Subject: Wafer probe station for small lines

Hello,

Our customers are device labs and small fabs that run 100, 125 and 150 mm wafers (SEMI M1). We want to sell them a semi-automatic wafer probe station on its own instrument bench. The operator lays in a wafer with tweezers, without reaching under microscope or needles, and finds the first die. The machine steps through the rest. We expect to build 100 a year. It is a premium product: good measurements sell it, not the price.

It should step at least two 5 mm dies a second, before measuring time, and place them in steps of 2 µm or finer. The wafer must press on the needles with up to 100 N, for larger cards later. Tests run from room temperature to 110 °C, in darkness and dry nitrogen, at very small currents and up to 200 V. Opening any cover must stop motion, heating and test voltages. Probe cards are 114.3 mm wide and 1.6 mm thick, with contacts at 3.96 mm, and are changed without tools.

The bench holds ten source-measure units, each 213 wide, 88 high and 370 mm deep, the station's own electronics, and 4 U of free 19-inch space (EIA-310). The worktop should be 750 to 850 mm high. The whole must stay within 1400 × 1050 × 2000 mm and 450 kg, and roll into place.

Sites give us one 110 V, 30 A circuit, air at 7 bar, vacuum at −0.75 bar and nitrogen, all in 6.35 mm tube.

We have the usual instrument maker's resources: machining, sheet metal, welding, printing and electronics assembly in house, and outside suppliers for castings, mouldings, extrusions, forgings, grinding, plating, ceramics and catalogue parts.

Regards,
Product management

## Design

**What the needles ask for**

A needle wants some 0.05 to 0.075 mm of overdrive after it touches. So anything that lets wafer and needles move apart by a few hundredths spoils the contact. That governs the structure more than the 100 N does.

To reach every die of a 150 mm wafer, its centre must move 75 mm each way about the needles. Loading clear of the microscope asks for more. I give X ±250 mm and Y −85 to +155 mm. At the front right end of travel the wafer's left edge is 250 − 75 = 175 mm from the needles, just inside a corner door whose left seam is at 166 mm.

**Moving the wafer sideways**

The obvious stage is two crossed slides. The lower one would have to carry the upper one's track, at least 240 + 150 = 390 mm long. In aluminium, 390 × 200 × 20 mm weighs 4.2 kg, which adds more than half to the 7 kg or so that moves anyway, and it adds its height under the needles. I choose a planar stepper motor instead: a 150 mm square forcer floats on air over one toothed steel platen and drives itself in both directions. The platen follows from the travel: 500 + 150 + 20 = 670 mm by 240 + 150 + 20 = 410 mm, 25 mm thick. The last 20 mm are bumpers and cushions.

The tooth pitch is 1.016 mm. Four full steps to a pitch and 256 microsteps to a step give 1.016 / 1024 = 0.001 mm. I estimate a continuous thrust of 53 N and 8 kg in motion with the cable trolley, so 6.6 m/s². A 5 mm step then takes 2 × √(0.005 / 6.6) = 0.055 s. The magnets pull the forcer down with an estimated 1500 N. Over 0.0225 m² that is 0.67 bar on average, which four jets fed at 5.9 bar have to bear on a 0.015 mm film.

The price is an air supply, a cable trolley with two drag chains, and no position feedback.

**Lifting it level**

A screw and a central plunger would be the simplest lift. A 34 mm plunger with 0.04 mm of play, guided over 35 mm, lets a die 70 mm off centre drop by 0.04 / 35 × 70 = 0.08 mm. That is the whole overdrive. So the screw drives a piston down, and four equal-armed levers push up four pins on a 58 mm radius. The front and rear pins run in preloaded ball bushes. The rear pin's seat in the steel Z plate hangs on two thin blades, which give way as the plate grows with heat.

The motor's 0.13 N m through a 2:1 belt and an M10 screw of about 26 % efficiency gives 2π × 0.26 × 0.26 / 0.0015 = 280 N. The screw locks itself, so the chuck stays up without current.

The stroke is 10.2 mm, because the same motion unloads the wafer. Three PEEK pins stand still while the chuck sinks. They lie 0.5 mm under its top at mid-stroke and stand 4.6 mm proud at the bottom, enough for tweezers.

The operator lays the wafer by eye, so the chuck turns ±5° on a preloaded crossed roller bearing. Its stepper sits still on the forcer and drives a brass sector at 260 / 20 = 13:1. A dowel under the chuck slides up and down between two rollers on that sector.

**Small currents on a hot chuck**

The chuck is a gold-plated aluminium disc of 158 mm. Under it lie 2 mm of alumina, a guard dish, three ceramic rings and a shield dish. The guard follows the chuck's potential, so little current leaks through the alumina. A 250 W foil under the guard heats both, with a thermal fuse in series. The rings pass little heat down: 1.5 W/mK × 0.00029 m² × 100 K / 0.0045 m is about 10 W.

Five vacuum grooves suit the three wafer sizes. The outer two are fed through 0.2 mm jets, so a small wafer that leaves them open costs little vacuum.

**Needles on iron, darkness on its own**

The card could hang from the dark enclosure's roof. Then a hand on the door would move the needles. Instead, platen, card carrier and microscope post all bolt to one ribbed grey iron base on four rubber mounts. The 16 mm carrier plate stands on three posts with M16 × 1 levelling screws, reached through plugged ports in the roof.

The box keeps out light, hands and electrical noise, and holds the nitrogen. A lid that lifts whole would have to clear the microscope, so the box stays put and has three openings: the corner door, a front flap for the card and a sliding hatch round the microscope. Traps lap 8 mm behind the door's sill and upright seams, a rubber strip closes its hinge line, and the box drops 24 mm over an iron rim.

**The bench**

The units alone fill 10 U. With 3 U for the heat controller, 5 U for the station's own and 4 U free, one column would be 22 × 44.45 = 978 mm high, above any allowed worktop. So there are two bays of 13 U side by side, under a top at 805 mm.

The frame is welded 50 × 3 mm square tube. Each of the two bearers under the prober takes half of an estimated 155 kg, about 760 N. Even with all of it at mid-span of 1030 mm, the drilled section (about 6000 mm³) sees 760 × 1030 / 4 / 6000 = 33 MPa, and S235 yields at 235 MPa.

**Making a hundred a year**

Base and rim are sand cast, with draft and fillets, and milled where something seats and on the rim's outside. Most covers, trays and brackets are laser-cut and bent, which needs no tooling. The stage's main parts are turned or milled from bar and plate; forcer and platen are then lapped, and the lift pins ground. The joystick console's case is printed in nylon powder, since a mould would not pay. Instruments, microscope, bearings, steppers, drag chains, heater, power supplies, pneumatics and latches are bought.

The frame is welded and coated first. Base, platen and rim follow. The stage is built up from the potted and lapped forcer and floated onto the platen. Then come carrier and card, dark box, microscope, shelf and console, and last the racks and their wiring.

**Check against the brief**

- Wafers of 100, 125 and 150 mm: met. The outermost groove used for each lies inside its flat: 43.5, 56.5 and 66.5 mm from the middle, against 47.3, 58.8 and 69.3 mm.
- Loading clear of microscope and needles: met, through the corner door. More than half of the wafer then lies under the fixed part of the roof, nearly 100 mm below it, so the tweezers come in from the front or side.
- Two dies a second: to be tested. Down 1 mm, across and up again takes 0.1 + 0.055 + 0.1 = 0.26 s, which leaves 0.24 s for settling.
- Steps of 2 µm: the drive commands steps of 1 µm. Whether the stage follows each one, without feedback, is to be tested.
- 100 N: the drive has 280 N for needles, table weight and return springs together. At the wafer's edge that load acts up to 75 − 41 = 34 mm outside the line between two pins. How far the table then tilts, and the carrier plate bends, must be calculated before release and tested.
- 110 °C: the chuck is designed for 130 °C; to be tested.
- Darkness, nitrogen and small currents: flow meters for 2 × 25 l/min are fitted; light leaks, leakage current and insulation at 200 V are to be tested. But the forcer's jets blow compressed air into the box. They must get nitrogen instead, and the buyer has to tell us its pressure.
- Covers: met for heating and test voltages, missed for motion. Four switches in series, at door, flap, hatch slide and the hatch's screwed cover, cut the drives and drop the relays for heater and instruments, but the stage still floats and may coast as far as its cushions. A service key bridges them for the drives alone. The brief allows no such exception: product management must permit it, or the key goes. A valve that drops out with the drives must vent the forcer's air, so that its magnets brake it on the platen. Its place, hose and wiring have to be worked out; stopping distance and wear are to be tested. The screwed cover has a switch because, once off, it bares an opening of 112 × 319 mm beside the microscope. The three 20 mm plugs in the roof have none, and need none: the roof lies 265 mm above the base and the carrier's top 197 mm, so a finger stops after 68 mm at most, on a levelling screw or the plate.
- Card change without tools: met, through the flap, with a card made 318 mm long so that its knob lies within reach. A shorter card would be hard to grip. Width, thickness and contact pitch are the brief's, but for shoulders 124 mm wide at the front. Product management must say whether customers can have such cards made; if not, theirs need a holder with a knob.
- Ten units and 4 U free: met for the units, missed for the free space. Two units take 2 × 213 + 1 = 427 of a tray's 430 mm, and five trays 5 × 89.5 = 448 of the bay's 578 mm. 5 U are free, but as 3 + 2, so a single unit 4 U high does not fit. The station's controller must move up 3 U, to the top of its bay, so that the 5 U lie together. All cables behind it then need new ways and lengths, which have to be worked out.
- Worktop: met, 805 mm, within 750 to 850 mm.
- Size: met, 1230 × 940 × 1810 mm, within 1400 × 1050 × 2000 mm.
- Mass: an estimated 350 kg, to be weighed. Four castors of 300 kg carry it. If an uneven floor leaves it on three, the two at opposite corners bear nearly all of it: 350 / 2 = 175 kg each, which is too much for the usual 120 kg castor of this size. The 450 kg allowed would put 225 kg on each of the two, and more if the weight lies off centre. They are of a low heavy-duty kind, 100 mm high, with nylon wheels.
- Supplies: met, but for one power strip. Full load is 22.6 of 30 A, of which the busier power strip carries 12.2 A behind its 15 A breaker, and a regulator brings the air down to 5.9 bar. Such a breaker should carry only 80 %, or 12 A, for hours on end: one unit's cord must change places with the upper monitor's, which leaves 11.4 A. Air, vacuum and nitrogen each have a 6.35 mm union.
- Cost: not costed.

For an emergency, a breaker's small toggle is too hard to find. So a red latching button sits in the controller's front, 561 mm above the floor, and breaks both mains wires of the controller. That cuts the drives' supply and drops the relays for heater and instruments, even with the service key turned. The stage may coast here too. A seated operator reaches the button easily, while one who stands must stoop; the controller's move up 3 U brings it to 561 + 133 = 694 mm, above the 600 mm that ISO 13850 asks for.

One weak spot can't stay. The cover loop is a single channel and needs a safety assessment at 200 V; it must get a second, monitored channel.

Another stays open. A lost motor step goes unseen until the next homing, and the needles miss the dies after it. The stage needs position feedback, or a check against its home sensors after each wafer. I accept that the dark box lifts off only after the microscope and flow meters are removed.

Open points, which the model that follows doesn't show yet:
- Second channel, air valve, check for lost steps, nitrogen for the jets, the exchanged cords and the controller's new place: they hold up its release.

design.py (build123d, millimetres) builds the pieces and their assembly, and ends with product, the parts list, where each made piece names the folder of its shop programs. Its other words: bodies: what moves as one, the first standing still; joins: how the copies of a body hold; joints: a tree, each at 0 in the pose drawn; stops: copies that meet at the end of a range; loops: pins that close a linkage; couples: gears, screws, belts and cables; followers: pushed along until they touch; springs: their two ends; cables: drawn only; order: each copy with the way it comes from, and how far; show: about six seconds of the product at work; along: threaded on before the wire is fixed; yearly: how many are made in a year; spec: the ratings, loads, sizes and flows of such a product; drives: what moves each axis; tools: tool points with their payload; unit: two parts of one bought reducer or screw; harnesses: wires and cables with their ends, holds and runs, cut to length. Part 1 of 11:

FILE: design.py
"""Semi-automatic probe station for 100 to 150 mm wafers: planar-motor stage in a dark box, on a two-bay instrument bench."""

import math

from build123d import *


UP, DOWN, FRONT, BACK, LEFT, RIGHT = (0, 0, 1), (0, 0, -1), (0, -1, 0), (0, 1, 0), (-1, 0, 0), (1, 0, 0)
CUT = Mode.SUBTRACT
SIDES = (-1, 1)


def grid(xs, ys, zs=(0,)):
    return [(x, y, z) for x in xs for y in ys for z in zs]


def span(size, middle=0):
    return (middle - size / 2, middle + size / 2)


def polar(radius, angle, z=0):
    return (radius * math.cos(math.radians(angle)), radius * math.sin(math.radians(angle)), z)


def row(count, pitch, middle=0):
    return [middle + (k - (count - 1) / 2) * pitch for k in range(count)]


def phase_nets(*motors):
    """The nets of two-phase motors."""
    return [motor + end for motor in motors for end in ("A+", "A-", "B+", "B-")]


# Screws, by thread diameter
CLEAR = {3: 3.4, 4: 4.5, 5: 5.5, 6: 6.6, 8: 9, 10: 11}
PITCH = {2: 0.4, 3: 0.5, 4: 0.7, 5: 0.8, 6: 1, 8: 1.25, 10: 1.5, 12: 1.75, 16: 2}
TAP_DRILL = {2: 1.6, 3: 2.5, 4: 3.3, 5: 4.2, 6: 5, 8: 6.8, 10: 8.5, 12: 10.2, 16: 14}
CAP_HEAD = {2: 3.8, 3: 5.5, 4: 7, 5: 8.5, 6: 10, 8: 13, 10: 16}
HEX_KEY = {2: 1.5, 3: 2.5, 4: 3, 5: 4, 6: 5, 8: 6, 10: 8}
PANEL_NUTS = {5: (0.5, 7, 2.5), 6: (0.75, 8, 2), 8: (0.75, 10, 2), 9.5: (0.794, 12.7, 2.4), 10: (1, 14, 3), 12: (1, 15, 3), 12.7: (0.907, 16, 2.8), 14: (1, 17, 2.5), 16: (1, 19, 2.5), 20: (1.5, 24, 3), 22: (1, 25, 3)}  # pitch, across flats, height
NECK_PLAY = 0.2  # of a threaded neck in its panel
SUNK_HEAD = 2.24  # ISO 10642, in diameters
PRESS, GLUE_PLAY = 0.02, 0.05  # interference of pins, whose holes are reamed so much under; room for retaining compound
NUTS = {3: (5.5, 2.4), 4: (7, 3.2), 5: (8, 4.7)}  # ISO 4032: across flats, height
CLINCH_HOLE, CLINCH_BODY, CLINCH_SHANK = {3: 4.2, 4: 5.4}, {3: (6.3, 1.5), 4: (7.9, 2)}, 0.9
RIVET_NUT_D, RIVET_NUT_L, RIVET_NUT_FLANGE, RIVET_NUT_THREAD = 7, 11, (10, 1), 6.5  # M5
BUSH_PRESS, JOURNAL_PRESS = 0.04, 0.006  # of bronze bushings, which are reamed back to size once in; of the lead screw in its bearing
SLIP, BOND_PLAY = 0.008, 0.03  # thin or preloaded bearings are never pressed: their play where they are clamped, and where they are bonded
DRAFT, CAST_R = 1.5, 3  # of the sand castings: degrees, and their fillets
BRACKET_T = 1.5  # stainless sheet of the small brackets

# Bench: x from its middle, y from its front face
TUBE, TUBE_WALL, TUBE_R, VENT_D = 50, 3, 4.5, 4
BAY_W, BAY_H, BAY_Z = 490, 580, 160
BENCH_W, BENCH_D = 2 * BAY_W + 3 * TUBE, 860
FRAME_TOP = BAY_Z + BAY_H + TUBE
BAY_X, LEG_X, LEG_YS = (BAY_W + TUBE) / 2, (BENCH_W - TUBE) / 2, (TUBE / 2, BENCH_D - TUBE / 2)
LEG_Z, SOLE_T, FOOT_THREAD = 24, 12, 12
TOP_T, TOP_OVER, TOP_EDGE = 15, 12, 4
TOP_Z = FRAME_TOP + TOP_T
CASTOR_PAD, CASTOR_PAD_T, CASTOR_SWIVEL = (86, 104), 8, 45
CASTOR_X, CASTOR_YS, CASTOR_H, CASTOR_D, CASTOR_TRAIL = (BENCH_W - CASTOR_PAD[0]) / 2, (145, BENCH_D - 145), 100, 75, 30
CASTOR_HOLES = grid(span(60), span(80))
SIDE_T, SIDE_GAP, SIDE_SET, SIDE_FLANGE, SIDE_SCREWS = 1.5, 1, 1, 34, span(560)
PAN_Z, PAN_FLANGE = BAY_Z - 10, 25

# 19 inch rack, EIA-310
U, RACK_W, RACK_HOLES, RACK_US = 44.45, 482.6, span(465.1), 13
U_HOLES = (6.35, 22.225, 38.1)
RACK_Z, RACK_SET, RACK_ANGLE, RACK_T, PANEL_T, PANEL_GAP = BAY_Z + 1, 28, 20, 5, 3, 0.4
PANEL_HOLES = {1: (U_HOLES[0], U_HOLES[2]), 2: (U_HOLES[1], U + U_HOLES[1]), **{n: (U_HOLES[2], n * U - U_HOLES[2]) for n in (3, 4, 5, 8)}}
CORNER_HOLES = (U_HOLES[0], 3 * U - U_HOLES[0])

# Source-measure units, two to a tray
SMU_W, SMU_H, SMU_D, SMU_OUT = 213, 88, 370, 8
SMU_XS, SMU_SCREWS = span(SMU_W + 1), (60, 300)
TRAY_T, TRAY_W, TRAY_D, TRAY_HOLES = 1.5, 433, 340, (30, 30 + U)
TRAY_ZS = [RACK_Z + n * U + U_HOLES[k] - TRAY_HOLES[0] for n, k in ((1, 2), (4, 0), (6, 1), (8, 2), (11, 1))]
SMU_JACKS = (72, 91)
SMU_REAR = {"mains": (-75, 60), "link in": (-34, 44), "link out": (-12, 44), "enable": (20, 44), "low": (55, 26), "high": (80, 26)}  # x and z of the sockets

# Sockets of bought units: width, height and depth of the plug's nose
SOCKETS = {"C13": (25, 17, 17), "RJ45": (12, 7, 13), "USB-A": (12.5, 5, 12), "USB-B": (8.5, 8, 9), "HDMI": (14, 4.5, 9), "pluggable 3.81 2": (8, 7, 6), "pluggable 3.81 4": (15.5, 7, 6), "pluggable 5.08 2": (10.5, 8.5, 8)}
BNC_D, BNC_OUT = 9.6, 14
LOW_BRANCH_ZS, LOW_JACKS = (8, 20), dict(zip(("lower", "upper"), span(20)))  # the branch on each unit's low socket: its body from the socket's mouth, and its two jacks
HEAT_D, HEAT_REAR = 420, {"mains": (170, 80), "heat": (-150, 80), "pt100": (60, 80), "interlock": (95, 80)}

# Where the prober and the monitor post stand on the worktop
BOX_X, BOX_Y = -138, 480
MOUNT_XS, MOUNT_YS, MOUNT_D, MOUNT_H, MOUNT_STUD, MOUNT_DEEP = span(600), span(420), 40, 20, 15, 8
MAST_X, MAST_Y, MAST_HOLES = 170, 812, grid(span(70), span(70))
TOP_SCREW_XS, TOP_THREAD_L, MAST_INSERT = span(940), 10.5, (8, 12, 14)

# Prober base: x and y from the middle of the dark box, z from the base's machined deck
BOX_W, BOX_D, BOX_H, HOOD_T, END_T = 760, 560, 232, 3, 5
DECK_Z, DECK_T, BASE_H, BASE_WALL = TOP_Z + 50, 10, 38, 8
BASE_RIB, RIB_H, RIB_XS, RIB_YS, PAD_H = 7, 27, row(5, 125), row(4, 140), DECK_Z - TOP_Z - MOUNT_H
RIM_W, RIM_D, RIM_H, RIM_T = BOX_W - 2 * END_T, BOX_D - 2 * HOOD_T, 57, 20
BASE_W, BASE_D, DECK_SET = RIM_W - 36, RIM_D - 36, 4
RIM_WALL, RIM_LIP, RIM_R, RIM_CHAMFER = 6, 9, 5, 3
RIM_SCREWS, RIM_COUNTERBORE = grid([0], span(RIM_D - 22)) + grid(span(RIM_W - 22), span(420)), (11, 16)
BOX_SEAT = 33  # the dark box's lower edge above the deck
SEAT_PAD, GASKET_T, GASKET_SUNK, REBATE_R = 20, 3, 2, 2  # the box stands on the four corners of the rim's ledge, and squeezes the foam between them by a third
GASKETS = {"Long": (BOX_W - 2 * SEAT_PAD, HOOD_T), "Short": (END_T, BOX_D - 2 * SEAT_PAD)}
BOX_PLAY, BOX_SLEEVE = 1, (5.3, 8, 5)  # the box is clamped to the rim's front, and floats on two sleeves at the rear
LATCH_XS, CATCH_Z, CATCH_HOLES, CATCH_SLOT = (-175, 122), BOX_SEAT - 11, span(14), 2
HOOD_SCREW_XS, HOOD_SCREW_Z = span(728), 9
PROBE_X, PROBE_Y = 0, -55  # under the microscope
SCOPE_POST_Y, SCOPE_POST_D, SCOPE_POST_H = 310, 32, 615
SCOPE_POST_STUD, SCOPE_POST_FLATS, SCOPE_POST_FLAT_ZS = (16, 24), 27, (10, 26)
FORCER, FORCER_H, AIR_FILM = 150, 30, 0.015
X_TRAVEL, Y_TRAVEL = (-250, 250), (-85, 155)  # from under the microscope
LOAD_X, LOAD_Y = X_TRAVEL[1], Y_TRAVEL[0]  # the stage is parked at home, behind the corner door
X_RANGE, Y_RANGE = [x - LOAD_X for x in X_TRAVEL], [y - LOAD_Y for y in Y_TRAVEL]
BUMPER_W, BUMPER_H, CUSHION_T, CUSHION_H = 8, 8, 2, 6  # foam on the bumpers takes the 0.2 J of a stage that runs into them
PLATEN_W, PLATEN_D = (b - a + FORCER + 2 * (BUMPER_W + CUSHION_T) for a, b in (X_TRAVEL, Y_TRAVEL))
CUSHION_LS = (PLATEN_W - 30, PLATEN_D - 30)
PLATEN_T, PLATEN_R, PLATEN_Y = 25, 2, PROBE_Y + sum(Y_TRAVEL) / 2
PLATEN_SCREWS, LIFT_HOLES = grid(row(3, 250), span(300)), span(300)
BASE_EYES = grid(span(380), [PLATEN_Y - PLATEN_D / 2 - 20])  # an M8 eye, 36 across, turns clear of the platen
LONG_BUMPER_SCREWS, SHORT_BUMPER_SCREWS = row(4, 200), row(4, 110)
BUMPER_SCREWS = grid(LONG_BUMPER_SCREWS, span(PLATEN_D - BUMPER_W)) + grid(span(PLATEN_W - BUMPER_W), SHORT_BUMPER_SCREWS)
SHORT_BUMPER_L = PLATEN_D - 2 * BUMPER_W - 1
HOME_STRIP_W, HOME_STRIP_T = 10, 3
CARRIER_POSTS = [(-77, -244, 0), (-335, 257, 0), (165, 257, 0)]
POST_STUD, POST_FLATS, POST_FLAT_ZS, POST_NOTCH = (10, 18), 17, (70, 84), 24
RAIL_X, RAIL_Y, RAIL_L, RAIL_H, TROLLEY_H = -55, 200, 595, 8, 13  # the umbilical's trolley
RAIL_SCREWS, TROLLEY_HOLES = [x for half in span(325) for x in row(3, 125, half)], grid(span(20), span(20))  # the end screws lie beyond the block's travel
ARM_X, ARM_Z, ARM_D, ARM_WALL, ARM_L = -85, 20, 8, 1, 370  # from the forcer's middle and underside
TROLLEY_W, TROLLEY_FOOT, TOWER_XS = 27, 6.5, (-48, -17)  # from the block's middle

# Umbilical: a drag chain for X on the deck, and one for Y on the trolley's tray
CHAIN_INSIDE, CHAIN_W, CHAIN_LINK, CHAIN_R, CHAIN_PITCH = (20, 15), 28, 19, 38, 20
CHAIN_H, CHAIN_LUG, CHAIN_LUG_T, CHAIN_TIE_X = 2 * CHAIN_R + CHAIN_LINK, 10, 2, -27
CHAIN_FLOOR, CHAIN_HOLES = (CHAIN_LINK - CHAIN_INSIDE[1]) / 2, grid([-CHAIN_PITCH / 2], span(12))
X_CHAIN_AT, X_CHAIN_LINKS = (-35, 231, 0), 20  # the fixed end
Y_CHAIN_AT, Y_CHAIN_LINKS = (-107, -45, RIM_H + 5 + BRACKET_T), 13
Y_CHAIN = Pos(Y_CHAIN_AT) * Rot(0, 0, -90)
CHAIN_TRAY_YS, CHAIN_TRAY_SCREWS, CHAIN_TRAY_TIES = (-185, RAIL_Y + TROLLEY_W / 2), grid([-98], span(16, RAIL_Y)), (115, -5)
X_TOW_SCREWS = grid((-96, -78), [RAIL_Y + TROLLEY_W / 2], [30])
Y_TOW_YS = (-35, 20)  # from the forcer's middle
Y_TOW_Z = Y_CHAIN_AT[2] + CHAIN_H - PLATEN_T - FORCER_H  # and from its top
X_CHAIN_END = Pos(*X_CHAIN_AT[:2], CHAIN_H) * Rot(180, 0, 0)  # under the tow brackets
Y_CHAIN_END = Pos(Y_CHAIN_AT[0], Y_TOW_YS[0], Y_TOW_Z) * Rot(0, 0, -90) * Rot(180, 0, 0)
Y_CHAIN_REACH = Y_CHAIN_AT[1] - (PROBE_Y + LOAD_Y + Y_TOW_YS[0])
TIE_SLOT, TIE_MOUNT_H, TIE_MOUNT_SEAT, EARTH_COLLAR = (4.5, 2), 5, 2.4, 4
DECK_TIES, EARTH_STUDS = grid((-78, -155, -230), [X_CHAIN_AT[1]]), [(-58, 258, 0), (38, 292, 0)]
DECK_THREADS = {6: RIM_SCREWS, 5: EARTH_STUDS, 3: grid([RAIL_X + x for x in RAIL_SCREWS], [RAIL_Y]) + DECK_TIES + [(X_CHAIN_AT[0] + x, X_CHAIN_AT[1] + y, 0) for x, y, _ in CHAIN_HOLES]}

# Service plate on the rim's rear
SERVICE_AT, SERVICE_PLATE, SERVICE_T, SERVICE_WINDOW = (-208, BOX_D / 2, BOX_SEAT / 2), (248, 31), 2, (226, 23, 5.5)
SERVICE_SCREWS = grid(span(238), span(18))
SERVICE_XS = dict(zip(("x", "y", "heat", "steppers", "home", "air", "vacuum", "pt100", "triax"), row(9, 25)))
SERVICE_PINS = {"x": 4, "y": 5, "heat": 2, "steppers": 8, "home": 7, "pt100": 6}  # no two sockets are alike
SOCKET_D, SOCKET_DEEP, SMALL_UNION_D, SMALL_UNION_DEEP, TRIAX_DEEP, ADAPTER_DEEP = 16, 12, 12, 18, 14, 20
SMALL_UNION_OUT, TRIAX_OUT, PT100_NETS = 10, 16, [f"PT100_{net}" for net in ("I+", "U+", "U-", "I-")]

# Planar motor: z from the forcer's underside
TOOTH_PITCH, POLE_TEETH, TOOTH_DEPTH, PLATEN_GROOVE = 1.016, 8, 0.5, (0.5, 0.25)
COIL_TURNS, COIL_AMPS = 42, (1.8, 3.2)  # rms: without end, and while the stage speeds up
POLE_STEP, CORE_STEP = 15.5 * TOOTH_PITCH, 28.25 * TOOTH_PITCH  # poles half a pitch out of step, phases a quarter
MAGNET_T, MAGNET_FACE, CORE_W, YOKE_ZS = 5, (32, 10), 47, (10, 18)  # a larger magnet would saturate the teeth
CORE_L = POLE_STEP + (POLE_TEETH - 0.5) * TOOTH_PITCH  # this leaves 0.17 of glue on each side of the magnet, which takes up its scatter
CORE_WINDOW, COIL_W, COIL_T = 7.8, 7, 5
SECTION_AT, POCKET, POCKET_R = 36.5 * TOOTH_PITCH, (55, 59, 24), 4.5  # the two sections of an axis stand in step; resin lies all round them
SECTIONS = [Pos(sx * SECTION_AT, sy * SECTION_AT) * Rot(0, 0, 0 if sx == sy else 90) for sx in SIDES for sy in SIDES]  # X, Y, Y, X
GALLERY_Z, GALLERY_D, JET_R, JET_D, JET_L, JET_SET = 15, 4.2, 58, 4, 5, 0.1
PORT_THREAD, PORT_DEEP, JET_FEED_D, JET_SEAT = 5, 7, 2, JET_D + 0.1
JET_BORE = 0.12  # at 5.9 bar the film then bears the stage and the magnets' pull of 1500 N
EYE_Y, EYE_SCREWS, EYE_FLANGE, EYE_BORE = 0, grid([-FORCER / 2], span(40), [FORCER_H - 3]), 4, ARM_D + 0.5  # loose, so that the arm can bend in it without binding
COIL_WIRE, COIL_LEADS, LEAD_HOLE, COIL_PAD_HOLE = 0.8, span(16), 4, 1
SECTION_LEADS = grid(span(CORE_STEP), COIL_LEADS)
FINGER_W, FINGER_FLOOR, FINGER_LAND, PCB_T = 36, 26, 9, 1.6  # the forcer board's two fingers lie in channels over the coils
FORCER_BOARD_Z, FORCER_BOARD_BAR, CHANNEL_W = FINGER_FLOOR + 0.5, (77, 101), FINGER_W + 1
FORCER_BOARD_SCREWS = grid(span(2 * SECTION_AT), span(FORCER - FINGER_LAND - 1))
FORCER_HEADERS = {  # reference, place, and the nets from pin 1 onward
    "coils": ("J1", (-22, 92), ["XB+", "XA+", None, "XA-", "XB-", "YA+", "YB+", "PE", "YB-", "YA-"]),
    "steppers": ("J2", (4, 94), phase_nets("T", "Z")),
    "home": ("J3", (27, 94), ["Z_HOME", "+24V", "0V", "T_HOME", "Y_HOME", "X_HOME", None]),
    "z motor": ("J4", (46, 94), phase_nets("Z")),
    "theta motor": ("J5", (-46, 94), phase_nets("T")),
    "x": ("J6", (46, -58), ["+24V", "0V", "X_HOME"]),
    "y": ("J7", (33, -58), ["+24V", "0V", "Y_HOME"]),
    "z": ("J8", (-46, -58), ["+24V", "0V", "Z_HOME"]),
    "theta": ("J9", (33, -43), ["+24V", "0V", "T_HOME"]),
}

# Home sensors, inductive so that they give no light
HOME_D, HOME_L, HOME_OUT, HOME_SCREWS = 5, 30, 9, grid(span(16), [0], [-13])  # from the top of the bracket's back

# Z and theta stage: z from the forcer's top, at the middle of the stroke
Z_HALF, THETA_HALF = 5.1, 5
Z_TOUCH = Z_HALF - 0.5  # where the needles touch a 150 mm wafer; the rest of the stroke is for 0.075 of overdrive, and for thinner wafers
Z_BODY_H, Z_ARM = 39, 52
Z_BODY_SCREWS = [polar(70, 90 * k) for k in range(4)]
BRIDGE_SCREWS, BRIDGE_TIE = grid(span(26), [70.5]), (-54, 91)
Y_TOW_SCREWS = [(-y, x, z) for x, y, z in BRIDGE_SCREWS]
PIN_R, PIN_D, CUP_D, CUP_T, CUP_STEM = 58, 8, 7.6, 3, 4
BALL_BUSH, BALL_BUSH_Z, PIN_WAY = (PIN_D, 15, 24), 22, 12  # LM8; each is matched to its pin for 0.003 of preload, which its bonded seat leaves as it is
GUIDE_PINS = grid([0], span(2 * PIN_R))  # the front and rear pins guide; the left and right ones only lift
BLADE_T, BLADE_L, BLADE_BOSS, BLADE_GAP, BLADE_R = 1.2, 18, 14, 2, 0.5  # the rear pin's seat in the Z plate hangs between two blades
LIFT_PINS, PIN_COUNTERBORE = [polar(PIN_R, 90 * k) for k in range(4)], (8, 4.5)
LEVER_ARM, LEVER_Z, LEVER_T, LEVER_BALL, PIVOT_D = 23, 10, 6, 7, 4
PIVOT_R, LIFT_Z, LEVER_BORE = PIN_R - LEVER_ARM, LEVER_Z + LEVER_BALL / 2, PIVOT_D + 0.03
LEVER_SLOT, BUSHING_SLOT = (LEVER_T + 0.2, 19), (LEVER_T + 1, 20)
PISTON_D, PISTON_H, BUSHING_D, BUSHING_H, NUT_D, NUT_H = 34, 16, 42, 35, 16, 13
GUIDE_ANGLE, GUIDE_Z, GUIDE_ROLLER = 225, 6, (3, 7, 3)
GUIDE_SLOT = (GUIDE_ROLLER[1] + 0.04, LIFT_Z + GUIDE_Z + 9)
LEAD_D, LEAD, LEAD_END, LEAD_FLAT = 10, 1.5, 8, 0.5  # M10
COLLAR_D, COLLAR_Z = 12, LIFT_Z + PISTON_H + Z_HALF
SCREW_BEARING, SCREW_BEARING_Z, SCREW_RACE, SCREW_NECK = (8, 22, 7), 37, 12.5, 19  # 608
BELT_PITCH, BELT_TEETH, PULLEY_TEETH, BELT_CENTRES, PULLEY_Z, PULLEY_L = 2, 100, (40, 20), 69.71, 46, 16
GEAR_MODULE, SECTOR_TEETH, PINION_TEETH, SECTOR_T, BACKLASH = 0.5, 260, 20, 3.5, 0.03
GEAR_CENTRES = GEAR_MODULE * (SECTOR_TEETH + PINION_TEETH) / 2
GEAR_BEARING, GEAR_Z = (40, 52, 7), Z_BODY_H + 1  # 6808
Z_MOTOR_ANGLE, THETA_MOTOR_ANGLE = 45, 135
MOTOR_PLATE_T, MOTOR_PLATE_SCREWS = 2, [(-30.5, 0, 0), (0, -30.5, 0)]
MOTOR_SEATS = [Pos(polar(r, a, Z_BODY_H)) * Rot(0, 0, a - 45) for r, a in ((BELT_CENTRES, Z_MOTOR_ANGLE), (GEAR_CENTRES, THETA_MOTOR_ANGLE))]
DOWEL_R, DOWEL_D, DOWEL_L, DOWEL_ANGLE = 48, 6, 45, THETA_MOTOR_ANGLE + 180
THETA_ROLLER, ECCENTRIC = (3, 10, 4), 0.3  # 623
ROLLER_JOURNAL = THETA_ROLLER[0] - 0.02  # with room for retaining compound
ROLLER_YS, ROLLER_Z = span(DOWEL_D + THETA_ROLLER[1]), 12.5  # their axes point at the stage's middle, so that they roll along the rising dowel
ECCENTRIC_D, ECCENTRIC_SHANK, ECCENTRIC_STUD, ECCENTRIC_SLOT = 5, 4.5, (4, 7), (1, 1)
ECCENTRIC_COLLAR, ECCENTRIC_SHOULDER = (7, 1), (4.6, 1.5)  # diameter, and height over the lug
GEAR_LUG_R, GEAR_LUG_T, GEAR_LUG_TOP = DOWEL_R + THETA_ROLLER[2] / 2 + ECCENTRIC_SHOULDER[1], 6, 17
ECCENTRIC_HOLES = grid([-GEAR_LUG_R], ROLLER_YS, [ROLLER_Z - ECCENTRIC])
SECTOR_CUT, GEAR_HUB, GEAR_TAIL = 15, 72, (72, 24)
PINION_FACE, PINION_SEAM = 5, 0.1
SPRING_XS, SPRING_Y, SPRING_Z, SPRING_HOLE, STOP_AT, STOP_D = span(104), -16, 6, 9, (-16, -50), 8
Z_PLATE_Z, Z_PLATE_D, Z_PLATE_T, PLATE_T, THETA_GAP = 69, 136, 7.5, 8, 0.5
Z_PLATE_TOP = Z_PLATE_Z + Z_PLATE_T
THETA_Z = Z_PLATE_TOP + THETA_GAP
CROSSED_D = 25  # bore
CROSSED_OD = 41  # outer diameter
CROSSED_B = 8  # width
CROSSED_PITCH = 32.7  # rollers' circle
CROSSED_ROLLER = 3.0  # roller diameter, about
CROSSED_SEAM = 25  # diameter at which the split shows
THETA_BEARING, THETA_LIP = (CROSSED_D, CROSSED_OD, CROSSED_B), (36, 1)  # crossed rollers, preloaded: no play, and 63 N m against tilt
THETA_BEARING_Z, PIVOT_HEAD, PIVOT_SPIGOT = Z_PLATE_Z + THETA_LIP[1], (30, 1.5), 1.5
THETA_SEAT = THETA_BEARING_Z + THETA_BEARING[2] - THETA_Z  # where the theta plate lies on the inner ring
CLAMP_RING_D, CLAMP_RING_ZS, CLAMP_RING_BORE = 56, (-1.3, 1.5), THETA_BEARING[1] + 0.2  # z from the bearing's top; the ring stays 0.2 off the Z plate
CLAMP_RING_SCREWS = [polar(23.5, 60 * k) for k in range(6)]
THETA_RELIEF, THETA_RELIEF_H = CLAMP_RING_D + 2 * THETA_GAP, THETA_SEAT + CLAMP_RING_ZS[1] + THETA_GAP
GEAR_POST_R, POST_D, THETA_SPRING_Z = 68, 3, 57
GEAR_POST, PLATE_POST = polar(GEAR_POST_R, DOWEL_ANGLE), polar(74, DOWEL_ANGLE - 30)
THETA_SPRING_D, THETA_SPRING_WIRE, THETA_SPRING_FREE, THETA_SPRING_L = 5, 0.6, 22, round(math.dist(GEAR_POST, PLATE_POST) - POST_D, 1)
SPRING_L = Z_PLATE_Z + Z_PLATE_T / 2 - SPRING_Z - 3
SPRING_D, SPRING_WIRE, SPRING_FREE = 7, 0.8, 46
SPRING_PIN_D, SPRING_PIN_L = 3, 18
# Each home sensor's bracket from the forcer's top, the height of the sensing face, and the way it looks
HOMES = {
    "x": (Pos(FORCER / 2, -52, 5) * Rot(0, 0, -90), BUMPER_H + HOME_STRIP_T + 0.8 - FORCER_H, DOWN),
    "y": (Pos(52, -FORCER / 2, 5) * Rot(0, 0, 180), BUMPER_H + HOME_STRIP_T + 0.8 - FORCER_H, DOWN),
    "z": (Pos(SPRING_XS[0], -Z_ARM / 2, 45) * Rot(0, 0, 180), Z_PLATE_Z - Z_HALF - 0.4, UP),
    "theta": (Pos(SPRING_XS[1], -Z_ARM / 2, 30) * Rot(0, 0, 180), GEAR_Z + GEAR_BEARING[2] - SECTOR_T - 0.4, UP),
}

# Steppers, NEMA 17
STEPPER_NEMA_S = 42.3  # side of the square flange
STEPPER_NEMA_L = 34  # body length behind the flange's face
STEPPER_NEMA_P = 31  # pitch of the four screw holes
STEPPER_NEMA_HOLE = 3  # screw hole: thread's diameter (NEMA 8 to 17, tapped) or through hole (23, 34)
STEPPER_NEMA_DEEP = 4.5  # depth of the screw hole
STEPPER_NEMA_PILOT = 22  # centring boss's diameter
STEPPER_NEMA_PH = 2  # centring boss's height
STEPPER_NEMA_D = 5  # shaft diameter
STEPPER_NEMA_SL = 24  # shaft's length from the flange's face
STEPPER_NEMA_FLAT = 4.5  # from the flat, or the keyway's floor, to the shaft's far side; equal to D if round
STEPPER_NEMA_CUT = 5  # width of the flat or keyway
STEPPER_NEMA_CL = 15  # length of the flat or keyway from the shaft's end
STEPPER_NEMA_FRONT = 8  # front end cap's thickness
STEPPER_NEMA_REAR = 9  # rear end cap's thickness
STEPPER_NEMA_CH = 4.5  # chamfer of the four corners
STEPPER_NEMA_HEAD = 0  # room cut in the corners for screw heads, radius; 0 if the holes are tapped
STEPPER_NEMA_WIRE = 1.2  # lead's outer diameter
MOTOR_HOLES = grid(span(STEPPER_NEMA_P), span(STEPPER_NEMA_P))

# Guarded hot chuck for wafers to SEMI M1
WAFER_D, WAFER_T, WAFER_FLAT = 150, 0.675, 57.5
CHUCK_D, CHUCK_T, DISH_T, INSULATOR_T, ISOLATOR_T, SKIRT_GAP = 158, 14, 2, 4.5, 2, 1.5
INSULATOR_D = 12
SHIELD_Z = THETA_Z + PLATE_T
GUARD_Z = SHIELD_Z + DISH_T + INSULATOR_T
CHUCK_Z = GUARD_Z + DISH_T + ISOLATOR_T
CHUCK_SCREWS = [polar(72, a) for a in (90, 210, 330)]
GUARD_D = CHUCK_D + 2 * (SKIRT_GAP + DISH_T)
SHIELD_D, SKIRT_TOP = GUARD_D + 2 * (SKIRT_GAP + DISH_T), CHUCK_Z + 2
GROOVE_RS, GROOVE, VACUUM_HOLE = (12, 24, 43, 56, 66), (1, 0.4), 0.8  # the inner three hold a 100 mm wafer, and are joined
ZONE_JET, ZONE_JET_SUNK = (0.2, 3, 3), 0.6  # bore, outside, length: a groove that a smaller wafer leaves open draws only 0.26 l/min
WAFER_PIN_D, WAFER_PIN_HOLE, WAFER_PIN_SWING, WAFER_PIN_SUNK = 3, 5, 10, 0.5  # the pins' tips lie under the chuck's top in the upper half of the stroke
WAFER_PINS, WAFER_PIN_L = [polar(32, a) for a in (90, 210, 330)], CHUCK_Z + CHUCK_T - WAFER_PIN_SUNK - GEAR_Z
HEATER_D, HEATER_T, HEATER_TAB, HEATER_FUSE, HEATER_FUSE_R = 130, 1, (6, SHIELD_D / 2 + 3), (15, 7, 3), 52
VACUUM_GALLERY = CHUCK_D / 2 - GROOVE_RS[2] + 2
PT100, PT100_HOLE, PT100_R = (3, 20), 5.5, SHIELD_D / 2 + 1.5
PT100_Z = GUARD_Z - PT100[0] / 2
VACUUM_ANGLE, SENSOR_ANGLE, HEATER_ANGLE, LEAD_TAB_ANGLE = 10, 28, 62, 78
ZONE_JETS = [polar(r, VACUUM_ANGLE, CHUCK_T) for r in GROOVE_RS[3:]]
LUG_SCREW, LUG_T, LUG_L = 2, 0.3, 10
LUGS = {"force": (CHUCK_D / 2, 44, CHUCK_Z + CHUCK_T / 2), "guard": (GUARD_D / 2, 44, SKIRT_TOP - 2.5), "shield": (SHIELD_D / 2, 33, SHIELD_Z + 5)}  # radius, angle, height
SKIRT_NOTCHES = ((HEATER_ANGLE, 10, 4), (LUGS["guard"][1] + 4, 24, 5))  # in the shield: angle, width, height of the sill
LEAD_TAB_R, LEAD_TAB_SCREWS, ELBOW_MOUTH = 99, grid([73.5], span(10)), (16, 0, 11)

# Ring carrier and probe card: z from the base's deck
WAFER_Z = PLATEN_T + AIR_FILM + FORCER_H + CHUCK_Z + CHUCK_T
CONTACT_Z = WAFER_Z + WAFER_T + Z_TOUCH
CARRIER_Z, CARRIER_T, CARRIER_POST_D, LEVEL_GAP = 181, 16, 20, 6
CARRIER_OUTLINE = [(-352, -260), (68, -260), (190, 0), (190, 273), (-352, 273)]
LEAD_WINDOW, CARRIER_TIES = (span(100), (73, 110)), grid((-48, -145, -218), [178])  # for the probe leads
LEVEL_D, LEVEL_L, LEVEL_HEAD = 16, 26, (32, 6)
LEVEL_PITCH, LEVEL_HEX = 1, (13, 5)  # the hexagon takes a tube spanner, and the lock screw's key goes down the tube
LEVEL_TOP = LEVEL_L + LEVEL_HEAD[1] + LEVEL_HEX[1]
INSERT_D, INSERT_BORE, INSERT_FLANGE, INSERT_FLANGE_T, INSERT_SEAT = 190, 150, 220, 5, 221
INSERT_SCREWS = [polar(102.5, 90 * k) for k in range(4)]
CARD_W, CARD_T, CARD_YS, CARD_DROP, CARD_HOLE = 114.3, 1.6, (-198, 120), 6, 18  # 4.5 inch edge card, long enough to reach the flap
CARD_RAIL_L, CARD_RAIL_X, CARD_RAIL_SCREWS, CARD_CLAMP_X = 140, 64, span(112), 54.5
CARD_RAIL_XS, CARD_LEDGE, CARD_GROOVE, CARD_EDGE = (51, 70), 1.5, CARD_T + 0.5, CARD_W / 2 + 0.35
CARD_FLARE = (10, 0.7, 2.8)  # length of a mouth, its fall and its rise
PLUNGER_D = 4  # thread, M
PLUNGER_L = 9  # body length, without the nose
PLUNGER_NOSE = 2.5  # ball diameter
PLUNGER_S = 0.8  # stroke; the nose stands out as far
PLUNGER_SLOT = 0.6  # screwdriver slot's width; 0 with a hexagon socket
PLUNGER_HEX = 0  # hexagon socket across flats; 0 with a slot
PLUNGER_DEEP = 0.7  # depth of the slot or socket
CARD_GUIDE_Y, CARD_GUIDE_L, CARD_GUIDE_SCREWS, CARD_GUIDE_FLARE = -124, 102, span(44), (15, 3)
CARD_SHOULDER, CARD_CORNER, CARD_KEY_X, CARD_KEY = (124, 18), 3, 50, (2, 9)
CARD_KNOB, CARD_KNOB_AT = (12, 12), (0, CARD_YS[0] + CARD_SHOULDER[1] / 2, 0)
CARD_GUIDE_HOLES = grid(span(2 * CARD_RAIL_X), [CARD_GUIDE_Y + y for y in CARD_GUIDE_SCREWS])
CARD_FINGERS, CARD_SOCKET_SCREWS = row(24, 3.96), grid(span(130), [CARD_YS[1] + 2])
NEEDLES, NEEDLE_D, NEEDLE_POINT, NEEDLE_RS, NEEDLE_RING = 10, 0.3, 0.12, (28, 24, 2, 2), (CARD_HOLE, 34, 3.6)
NEEDLE_FINGERS = (20, 18, 14, 9, 5, 3, 2, 1, 22, 21)  # the finger of each needle in turn

# Dark box: x from its middle, y from its front face, z from its lower edge
HOOD_R, END_R, SEAM = 5, 4, 0.6
HOOD_X = BOX_W / 2 - END_T
DOOR_X, DOOR_SILL, DOOR_OPEN = 166, 52, 180  # the corner door lifts about a hinge across the top's corner
BEND_Y = HOOD_R + HOOD_T + 1
DOOR_Y = BEND_Y + HOOD_X - DOOR_X
HINGE_W, HINGE_T, KNUCKLE, HINGE_HOLE_X = 32, 1, 4.5, 9.5
HINGE_SINK = SUNK_HEAD * 3 - 2 * HINGE_T  # the heads of the door hinge's screws reach through its leaves
DOOR_HINGE_L, DOOR_HINGE_SCREWS = 276, row(4, 70)
DOOR_HINGE = Pos((DOOR_X + HOOD_X) / 2, (BEND_Y + DOOR_Y) / 2, BOX_H) * Rot(0, 0, -45)
TRAP_LAP, TRAP_W, TRAP_T = 8, 30, 5  # light traps behind the door's seams
TRAP_BACK, TRAP_TOP = HOOD_T + TRAP_T, BOX_H - HOOD_T - 0.3  # the hinge's seal butts against both traps, and covers the gap over them
LEVEL_PORTS, LEVEL_PORT_D = [(x, y + BOX_D / 2, BOX_H) for x, y, _ in CARRIER_POSTS], 20  # in the roof, over the levelling screws
FRONT_TRAP_SCREWS = grid([DOOR_X - 12], [0], (72, 203)) + grid((260, 340), [0], [DOOR_SILL - 10])
SIDE_TRAP_SCREWS = grid([0], [DOOR_Y + 12], (72, 203)) + grid([0], (38, 122), [DOOR_SILL - 10])
HANDLE_PITCH, HANDLE_D, HANDLE_H, DOOR_HANDLE_AT = 88.9, 8, 28, (357, 0, 110)
TURN_LATCH_Z, TURN_LATCH_SET, TURN_LATCH_HOLES = 125, 16, grid(span(17), span(17))
FLAP_W, FLAP_ZS, FLAP_OPEN, FLAP_HANDLE_Z = 180, (48, 168), 90, 134
FLAP_HINGE_SCREWS, FLAP_LEAF_T, FLAP_KNUCKLE = row(4, 55), 2, 7  # a hand of 100 N on the open flap's edge puts 95 MPa into these leaves
FLAP_HINGE = Location(Plane((0, 0, FLAP_ZS[0]), x_dir=UP, z_dir=FRONT))
FLAP_FRAME_SCREWS = grid(span(FLAP_W + 18), [0], (67, 108))
MAGNET_X, STRIKE_X, MAGNET_ZS = FLAP_W / 2 + 9, 77, span(12, 131)
STRIKE_SCREWS = grid(span(2 * STRIKE_X), [0], MAGNET_ZS) + grid(row(3, STRIKE_X), [0], [156])
LATCH_Z, LATCH_HOLES, LATCH_PIVOT, BAIL_PIVOT, BAIL_REACH, LATCH_OPEN = 24, (-13, -36), 8.4, (-7, 0, 8), 28, 90
LATCH_SCREWS = grid(LATCH_XS, [0], [LATCH_Z - x for x in LATCH_HOLES])
INTERLOCK_SCREWS = grid([DOOR_X - 17], [0], (36, 47))
FLAP_SWITCH, FLAP_SWITCH_AT = (28, 6, 12), (40, TRAP_BACK, FLAP_ZS[1] + 4)
CLEAT, CLEAT_AT, CLEAT_HOLES = (10, 6, 20), (121, 0, 160), grid([0], [0], span(12))
FEED_AT, FEED_PANEL, FEED_XS, FEED_D = (-190, BOX_D, 190), (310, 44), row(11, 24), 9.5
ADAPTER_D, ADAPTER_NECK, ADAPTER_FLAT, BAYONET_D = 12.7, 8, 5.65, 11  # 1/2-28 with one flat: hole and nut pass over the bayonet lugs
FEED_SCREWS = grid(span(294), span(28))
PURGE_INLET_Z, HINGE_SEAL = 178, (12, 1.5)
PURGE_AT, PURGE_D, PURGE_L = (208, 44), 11, 66
PURGE_NECK, PURGE_COLLAR, PURGE_BORES, PURGE_PLUG = (10, 14), (14, 2), (5, 7), (7.5, 20)

# Hatch on the dark box
HATCH_XS, HATCH_YS, HATCH_H, HATCH_BAR = (-325, 140), (90, 465), 15, 28
SCOPE_HOLE_AT, SCOPE_HOLE_D = (PROBE_X, BOX_D / 2 + PROBE_Y, 0), 86
SLIDE_T, SLIDE_SHUT, GUIDE_W, GUIDE_LIP, GUIDE_H = 2, 75, 20, 6, 5
GUIDE_SCREWS = row(3, 210)
HATCH_SCREWS = grid([sum(HATCH_XS) / 2 + x for x in GUIDE_SCREWS], (HATCH_YS[0] + 7, HATCH_YS[1] - 7))
COVER_YS = (HATCH_YS[0] + GUIDE_W - GUIDE_LIP + 0.5, HATCH_YS[1] - GUIDE_W + GUIDE_LIP - 0.5)
COVER_SCREWS = grid([HATCH_XS[1] - 12], span(280, sum(HATCH_YS) / 2))
HATCH_FRAME_SCREWS = grid([sum(HATCH_XS) / 2 + x for x in span(424)], span(200, sum(HATCH_YS) / 2))  # under slide and cover
RING_LIGHT_D, RING_LIGHT_Z, FILTER_THREAD, SLEEVE_BORE, SLEEVE_L = 82, -100, (72, 4.5, 0.75), 66, 13
SEAL_W, SEAL_T, SEAL_SQUEEZE, SEAL_GRIP = 14, 6, 0.5, 2.5  # the barrel is gripped wherever it stands in its hole
HATCH_SWITCH_AT = (-40, HATCH_YS[1] - HATCH_BAR + 9, BOX_H - HOOD_T)  # under the roof, behind the opening
COVER_SWITCH_AT = (HATCH_XS[1] - HATCH_BAR + 6.5, 270, BOX_H - HOOD_T)  # and to the right of it
WIRE_HANDLE_AT, WIRE_HANDLE_PITCH, WIRE_HANDLE_H = (HATCH_XS[0] + HATCH_BAR + CAP_HEAD[3] / 2, 178), 76.2, 46

# Microscope: x and y from its axis, z from the shoulder on which it sits
SCOPE_Z, SCOPE_BARREL, EYE_ANGLE, EYE_X, EYE_END = 1228, 76, 45, 29, (-129, 111)
SCOPE_TURN = -15  # in its holder
OBJECTIVE_Z, WORKING_DISTANCE = -77, 130  # the focus reaches the wafer all through the upper half of the chuck's stroke
FOCUS_TOUCH = round(DECK_Z + CONTACT_Z + WORKING_DISTANCE - SCOPE_Z - OBJECTIVE_Z, 1)  # sharp on the needles' tips
FOCUS_TRAVEL, FOCUS_YS, FOCUS_KNOB_AT, FOCUS_PINION_D = (-2, 28), (72, 135), (0, 92, -33), 22
LINK_T, LINK_SCREWS = 20, grid([-8], [0], (-52, -12))
BOOM_X, BOOM_Z, BOOM_D, BOOM_L, BOOM_SPIGOT = 53, -43, 38, 255, 20
CLAMP_XS, CLAMP_D, CLAMP_H, CLAMP_R, CLAMP_SLIT = (-36, 92), 56, 56, 4, 2
CLAMP_SCREW_XS = (-26, 82)
SAFETY_COLLAR = (SCOPE_POST_D, 50, 16)  # DIN 705 A

# Illuminator and its dimmer
LAMP_AT, LAMP, LAMP_PORT = (-558, 196, TOP_Z), (74, 210, 166), (12, 0, 116)
DIMMER_AT, DIMMER_D, DIMMER_L, DIMMER_Z = (-496, 146, TOP_Z), 78, 44, 66

# Joystick console: from the middle of its underside
CONSOLE_AT, CONSOLE_W, CONSOLE_D, CONSOLE_HS = (30, 101), 264, 166, (45, 77)
CONSOLE_DRAFT, CONSOLE_WALL, CONSOLE_FOOT, FLOOR_T, FACE_T = 5, 3, 4, 2, 2
CONSOLE_SLOPE = math.degrees(math.atan((CONSOLE_HS[1] - CONSOLE_HS[0]) / CONSOLE_D))
CONSOLE_TOP = Pos(0, 0, sum(CONSOLE_HS) / 2) * Rot(CONSOLE_SLOPE, 0, 0) * Pos(0, -1.5)
CONSOLE_FACE, CONSOLE_SCREWS, CONSOLE_FEET = (236, 142), grid(span(242), span(144)), grid(span(210), span(120))
KEYPAD_AT, KEY_PITCH, KEYPAD_KEYS, STICK_AT, STICK_D, STICK_TILT, THETA_KNOB_AT = (-70, 22), 19, (4, 4), (72, 24), 22, 18, (-72, -46)
CONSOLE_BOARD_AT, CONSOLE_CABLE_X, CONSOLE_NOTCH = (4, -8), 60, (6, 12.5)

# Monitor shelf with the prober's keyboard, on its post: y from its front, z from its underside
SHELF_Z, SHELF_TURN, SHELF_W, SHELF_D, SHELF_HS, SHELF_RUN, SHELF_T = 1333, -17, 290, 285, (39, 90), 140, 2
SHELF_SLOPE = math.degrees(math.atan((SHELF_HS[1] - SHELF_HS[0]) / SHELF_RUN))
SHELF_KEYS = Pos(0, SHELF_RUN / 2, sum(SHELF_HS) / 2) * Rot(SHELF_SLOPE, 0, 0)

SHELF_PADS = {"Number keypad": (-78, 4), "Cursor keypad": (-27, 1), "Function keypad": (48, 6)}  # x, columns of five keys
SHELF_FACE, SHELF_SCREWS = (260, 128), grid(span(250), (10, SHELF_D - 10))
SHELF_OUTLET = ((195, 245), (8, 19))  # a cable outlet in the right cheek; it keeps clear of the bend
SHELF_BOARD_AT = (-12, 62)
MAST_D, MAST_WALL, MAST_PLATE, MAST_PLATE_T, MAST_SET = 40, 4, 92, 8, 235
MAST_WAY = MAST_D - 2 * MAST_WALL - 2  # for the keypads' cable
GUSSET = (70, 62, 5)

# Purge flow meters behind the dark box: x from the middle of their bracket, z from the box's top
FLOW_X, FLOW_XS, FLOW_ZS, FLOW_BODY = 172, span(84), (38, 172), (30, 26)
PURGE_INLETS = grid([FLOW_X + x for x in FLOW_XS], [BOX_D], [PURGE_INLET_Z])  # in the dark box's rear
FLOW_PORT_ZS, FLOW_BRACKET_SCREWS, FLOW_SET, FLOW_STUD, FLOW_T = (FLOW_ZS[0] + 16, FLOW_ZS[1] - 16), grid(span(100), [0], [-25]), 30, 16, 5
FLOW_PLUG = (14, 2.5)

# Bought equipment that stands on the bench
METER_AT, METER, METER_FOOT = (441, 325, TOP_Z), (218, 385, 142), 10
KEYBOARD_AT, KEYBOARD = (423, 376), (286, 196)
KEYBOARD_TOP = Pos(0, 0, 10) * Rot(5, 0, 0)
PC_MONITOR_AT, PC_MONITOR, PC_MONITOR_Z = (448, 600), (376, 305), 62
PROBER_MONITOR_AT, PROBER_MONITOR, PROBER_MONITOR_Z = (184, 715), (390, 340), 49
MOUSE_AT = (282, 335, TOP_Z)
METER_REAR, LAMP_INLET_Z = {"mains": (-60, 60), "data": (70, 60)}, 80
MONITOR_SOCKET_XS, MONITOR_SOCKET_Y, MONITOR_SOCKET_Z = {"mains": -95, "video": 86}, 62, 125  # they look down; z from the screen's lower edge

# Controller, 5 U: x from the middle of its panel, y from the panel's back, z from its lower edge
CTRL_W, CTRL_D, CTRL_ZS, CTRL_T, CTRL_LIP = 430, 400, (5, 215), 1.5, 16
CTRL_FLOOR = CTRL_ZS[0] + CTRL_T
CTRL_LID_SCREWS = grid([0], (40, 200, 360), [CTRL_ZS[1] - 10])
CTRL_REAR_SCREWS = grid([0], [CTRL_D - 10], (40, 170))
GRILLE_X, GRILLE_Z, GRILLE_PITCH, GRILLE_HOLE, GRILLE_COUNT = -8, 85, 12.7, 8, (19, 9)
GRILLE_SCREW = (GRILLE_X, 0, 16)
PULL_XS, PULL_Z, PULL_PITCH = span(394), 58, 76.2
BREAKER_AT, BREAKER_CUT = (166, -PANEL_T, 112), (32, 46)
FUSE_PLATE_AT, FUSE_PLATE = (165, -PANEL_T, 173), (90, 52, 1.5)
FUSE_STUDS = grid([0], span(42))  # flush under the paint: they hold the plate and earth it
FUSE_X, FUSE_D, RESET_X, RESET_D = 26, 16, -16, 6
EARTH_JACK_AT, BANANA_L = (-163, -PANEL_T, 16), 44
ESTOP_AT, ESTOP_D, ESTOP_DEEP = (75, -PANEL_T, 178), 22, 34
ESTOP_TABS = grid(span(10), span(9), [-ESTOP_DEEP])  # two contacts, side by side
FAN, FAN_T, FAN_HOLES, FAN_PLATE_T = 120, 38, span(105), 3
CTRL_VENT, CTRL_VENTS = (36, 4), grid(row(33, 10, -35), (36, 172))  # in the rear, as much open area as the grille
FAN_XS, FAN_FOOT_SCREWS = span(FAN + 2, GRILLE_X), grid(span(200, GRILLE_X), [16])
MOTOR_SUPPLY, MOTOR_SUPPLY_AT, MOTOR_SUPPLY_HOLES = (215, 115, 30), (-95, 130), grid(span(150), span(50))
LOGIC_SUPPLY, LOGIC_SUPPLY_AT, LOGIC_SUPPLY_HOLES = (99, 82, 30), (122, 130), grid(span(55), [0])
BOARD, BOARD_XS, BOARD_Y, BOARD_HOLES = (125, 160), row(3, 135), 295, grid(row(3, 56.5), span(148)) + grid(span(113), [0])
STANDOFF_D, STANDOFF_H = 4.2, 8
TERMINAL_PITCH, TERMINAL_SET, TERMINAL_Z, MOTOR_TERMINALS, LOGIC_TERMINALS = 9.5, 8, 14, 9, 5  # of the supplies: line, neutral, earth, minus, plus
BREAKER_DEEP, BREAKER_POLES, BREAKER_TERMINALS, FUSE_DEEP, RESET_DEEP, JACK_DEEP = 45, span(16), span(28), 38, 20, 16
INLET_AT, INLET_DEEP, CTRL_WALL = (175, 175), 18, CTRL_W / 2 - CTRL_T
INLET_CUT, INLET_PINS = (27.5, 20), [(-7, -2), (7, -2), (0, 2)]  # IEC 60320 C14
CTRL_STUD = (CTRL_WALL, 345, 135)
CTRL_REAR = {  # x and z of the sockets
    **dict(zip(("y", "x", "steppers"), [(x, 78) for x in (-162, -108, 0)])),
    **dict(zip(("home", "door", "valves", "enable"), [(x, 78) for x in row(4, 30, 138)])),
    **dict(zip(("service", "heat enable", "console", "keypads", "serial", "video"), [(x, 122) for x in (20, 52, 78, 104, 148, 187)])),
}
CTRL_PINS = {"y": 5, "x": 4, "steppers": 8, "home": 7, "door": 3, "valves": 6, "enable": 2}  # GX16; no two sockets are alike
PLUG_L, LINK_D, LINK_DEEP, LINK_OUT, TAB_L = 40, 8, 12, 9, 8
KEY_SWITCH_D, KEY_SWITCH_DEEP = 12, 22
SUB_CUT, SUB_SCREWS, SUB_SHELL, SUB_DEEP = (18.6, 10), grid(span(25), [0]), 6, 8  # D-sub, size E
SUB_PINS = grid(row(5, 2.77), [1.42], [-SUB_DEEP]) + grid(row(4, 2.77), [-1.42], [-SUB_DEEP])

# Headers of the boards: reference, place, the nets from pin 1 onward, and the kind of plug
MOTOR_BUS = ["0V", "SCK", "0V", "MOSI", "MISO", "STOP", "FAULT", "0V"] + [f"{net}{k}" for k in (1, 2, 3, 4) for net in ("SELECT", "HOME")]
LINK_NETS, KEY_ROWS, KEY_COLUMNS = ["+5V", "0V", "LINK_A", "LINK_B"], [f"ROW{k + 1}" for k in range(5)], [f"COLUMN{k + 1}" for k in range(11)]
DRIVER_HEADERS = {
    "power": ("J1", (16, -70), ["24V_MOTORS", "0V"], "JST VH"),
    "bus in": ("J2", (46, -54), MOTOR_BUS, "IDC"),
    "bus out": ("J3", (-46, -54), MOTOR_BUS[:8] + MOTOR_BUS[12:] + [None] * 4, "IDC"),  # the next board's two axes move up
    "motor 1": ("J4", (27, 71), phase_nets("M1"), "JST VH"),
    "motor 2": ("J5", (-27, 71), phase_nets("M2") + [None], "JST VH"),
}
PROCESSOR_HEADERS = {
    "power": ("J1", (-19, -70), ["24V_LOGIC", "0V"], "JST VH"),
    "bus out": ("J2", DRIVER_HEADERS["bus out"][1], MOTOR_BUS, "IDC"),
    "home": ("J3", (-38, 72), FORCER_HEADERS["home"][2], "JST XH"),
    "door": ("J4", (-14, 72), ["+24V", "DOOR_SHUT", None], "JST XH"),
    "valves": ("J5", (18, 72), ["+24V", "AIR_OK", "+24V", "VACUUM_OK", "+24V", "VALVE"], "JST XH"),
    "enable": ("J6", (44, 72), ["ENABLE_A", "ENABLE_B"], "JST XH"),
    "console": ("J7", (-52, 16), LINK_NETS, "JST XH"),
    "keypads": ("J8", (-34, 16), LINK_NETS + [None], "JST XH"),
    "serial": ("J9", (34, 16), ["RXD", "TXD", "0V", "RTS", "CTS"], "JST PH"),
    "video": ("J10", (52, 16), ["VIDEO", "0V"], "JST PH"),
    "left fan": ("J11", (13, -71), ["FAN+", "0V"], "KK"),
    "right fan": ("J12", (26, -71), ["FAN+", "0V"], "KK"),
    "reset": ("J13", (42, -71), ["RESET", "0V", None], "JST PH"),
    "guards": ("J14", (-16, 16), ["HEAT_ENABLE_A", "HEAT_ENABLE_B", "+24V", "SERVICE"], "JST PH"),
}
KEYPAD_BOARD, KEYPAD_BOARD_HOLES = (90, 56), grid(span(80), span(46))
KEYPAD_HEADERS = {
    "link": ("J1", (0, -22), LINK_NETS, "JST XH"),
    "Number keypad": ("J2", (-24, 23), KEY_ROWS + KEY_COLUMNS[:4], "JST PH"),
    "Cursor keypad": ("J3", (-23, 14), KEY_ROWS + KEY_COLUMNS[4:5], "JST PH"),
    "Function keypad": ("J4", (21, 23), KEY_ROWS + KEY_COLUMNS[5:], "JST PH"),
    "joystick": ("J5", (35, 4), ["+5V", "0V", "STICK_X", "STICK_Y", "TWIST", KEY_COLUMNS[8]], "JST PH"),  # the console has no use for the last columns
    "knob": ("J6", (-26, -22), [KEY_COLUMNS[9], "0V", KEY_COLUMNS[10]], "JST PH"),
}

# Rear panel for air, vacuum and purge gas, 4 U
UNIONS, UNION_D = [(-75, 0, 100), *grid((-150, -110), [0], [35])], 14  # air, vacuum, purge gas
REGULATOR_SPACER = (4.3, 10, 15)  # the regulator hangs outside, where it is read and set, and drains clear of the frame
REGULATOR_AT, VALVE_AT, SWITCH_ATS, UTILITY_HOLES = (15, 0, 100), (110, 0, 120), grid((45, 190), [0], [158]), span(22)
HOSE_D, SMALL_HOSE_D, UNION_OUT, UNION_DEEP, BRANCH_L, BRANCH_PITCH = 6.35, 4, 12, 22, 26, 11
REGULATOR_PORTS, VALVE_PORTS, SWITCH_PORT = grid(span(40), [22]), grid(row(3, 15), [20], [-14]), (0, 13, -29)
VALVE_TABS, SWITCH_TABS = grid(span(10), [25], [30]), grid(span(10), [26])
RESTRICTOR_BORE, RESTRICTOR_L = 0.6, 20
COUPLER_D, COUPLER_DEEP = 22, 30
COUPLERS = dict(zip(("keyboard", "screen", "mouse", "serial", "meter", "network"), grid(row(3, 36, -160), [0], (158, 124))))  # to the test computer

# Rear panel for the mains, 2 U
MAINS_INLET_X, MAIN_BREAKER_X, MAINS_STUDS = -140, -55, grid((-98, -45, 205), [0], [74])
MAIN_INLET, MAIN_INLET_SCREWS = (39, 30, 30), grid(span(29), span(29))  # flange, barrel, depth
MAIN_TERMINALS = [polar(8, a, -MAIN_INLET[2]) for a in (210, 330, 90)]
STRIP_AMPS = (12.2, 10.4)  # with every unit at its full load
MAINS_BOX_XS, MAINS_BOX_D, MAINS_BOX_ZS, MAINS_FLANGE = (-175, 45), 70, span(78, U), 16
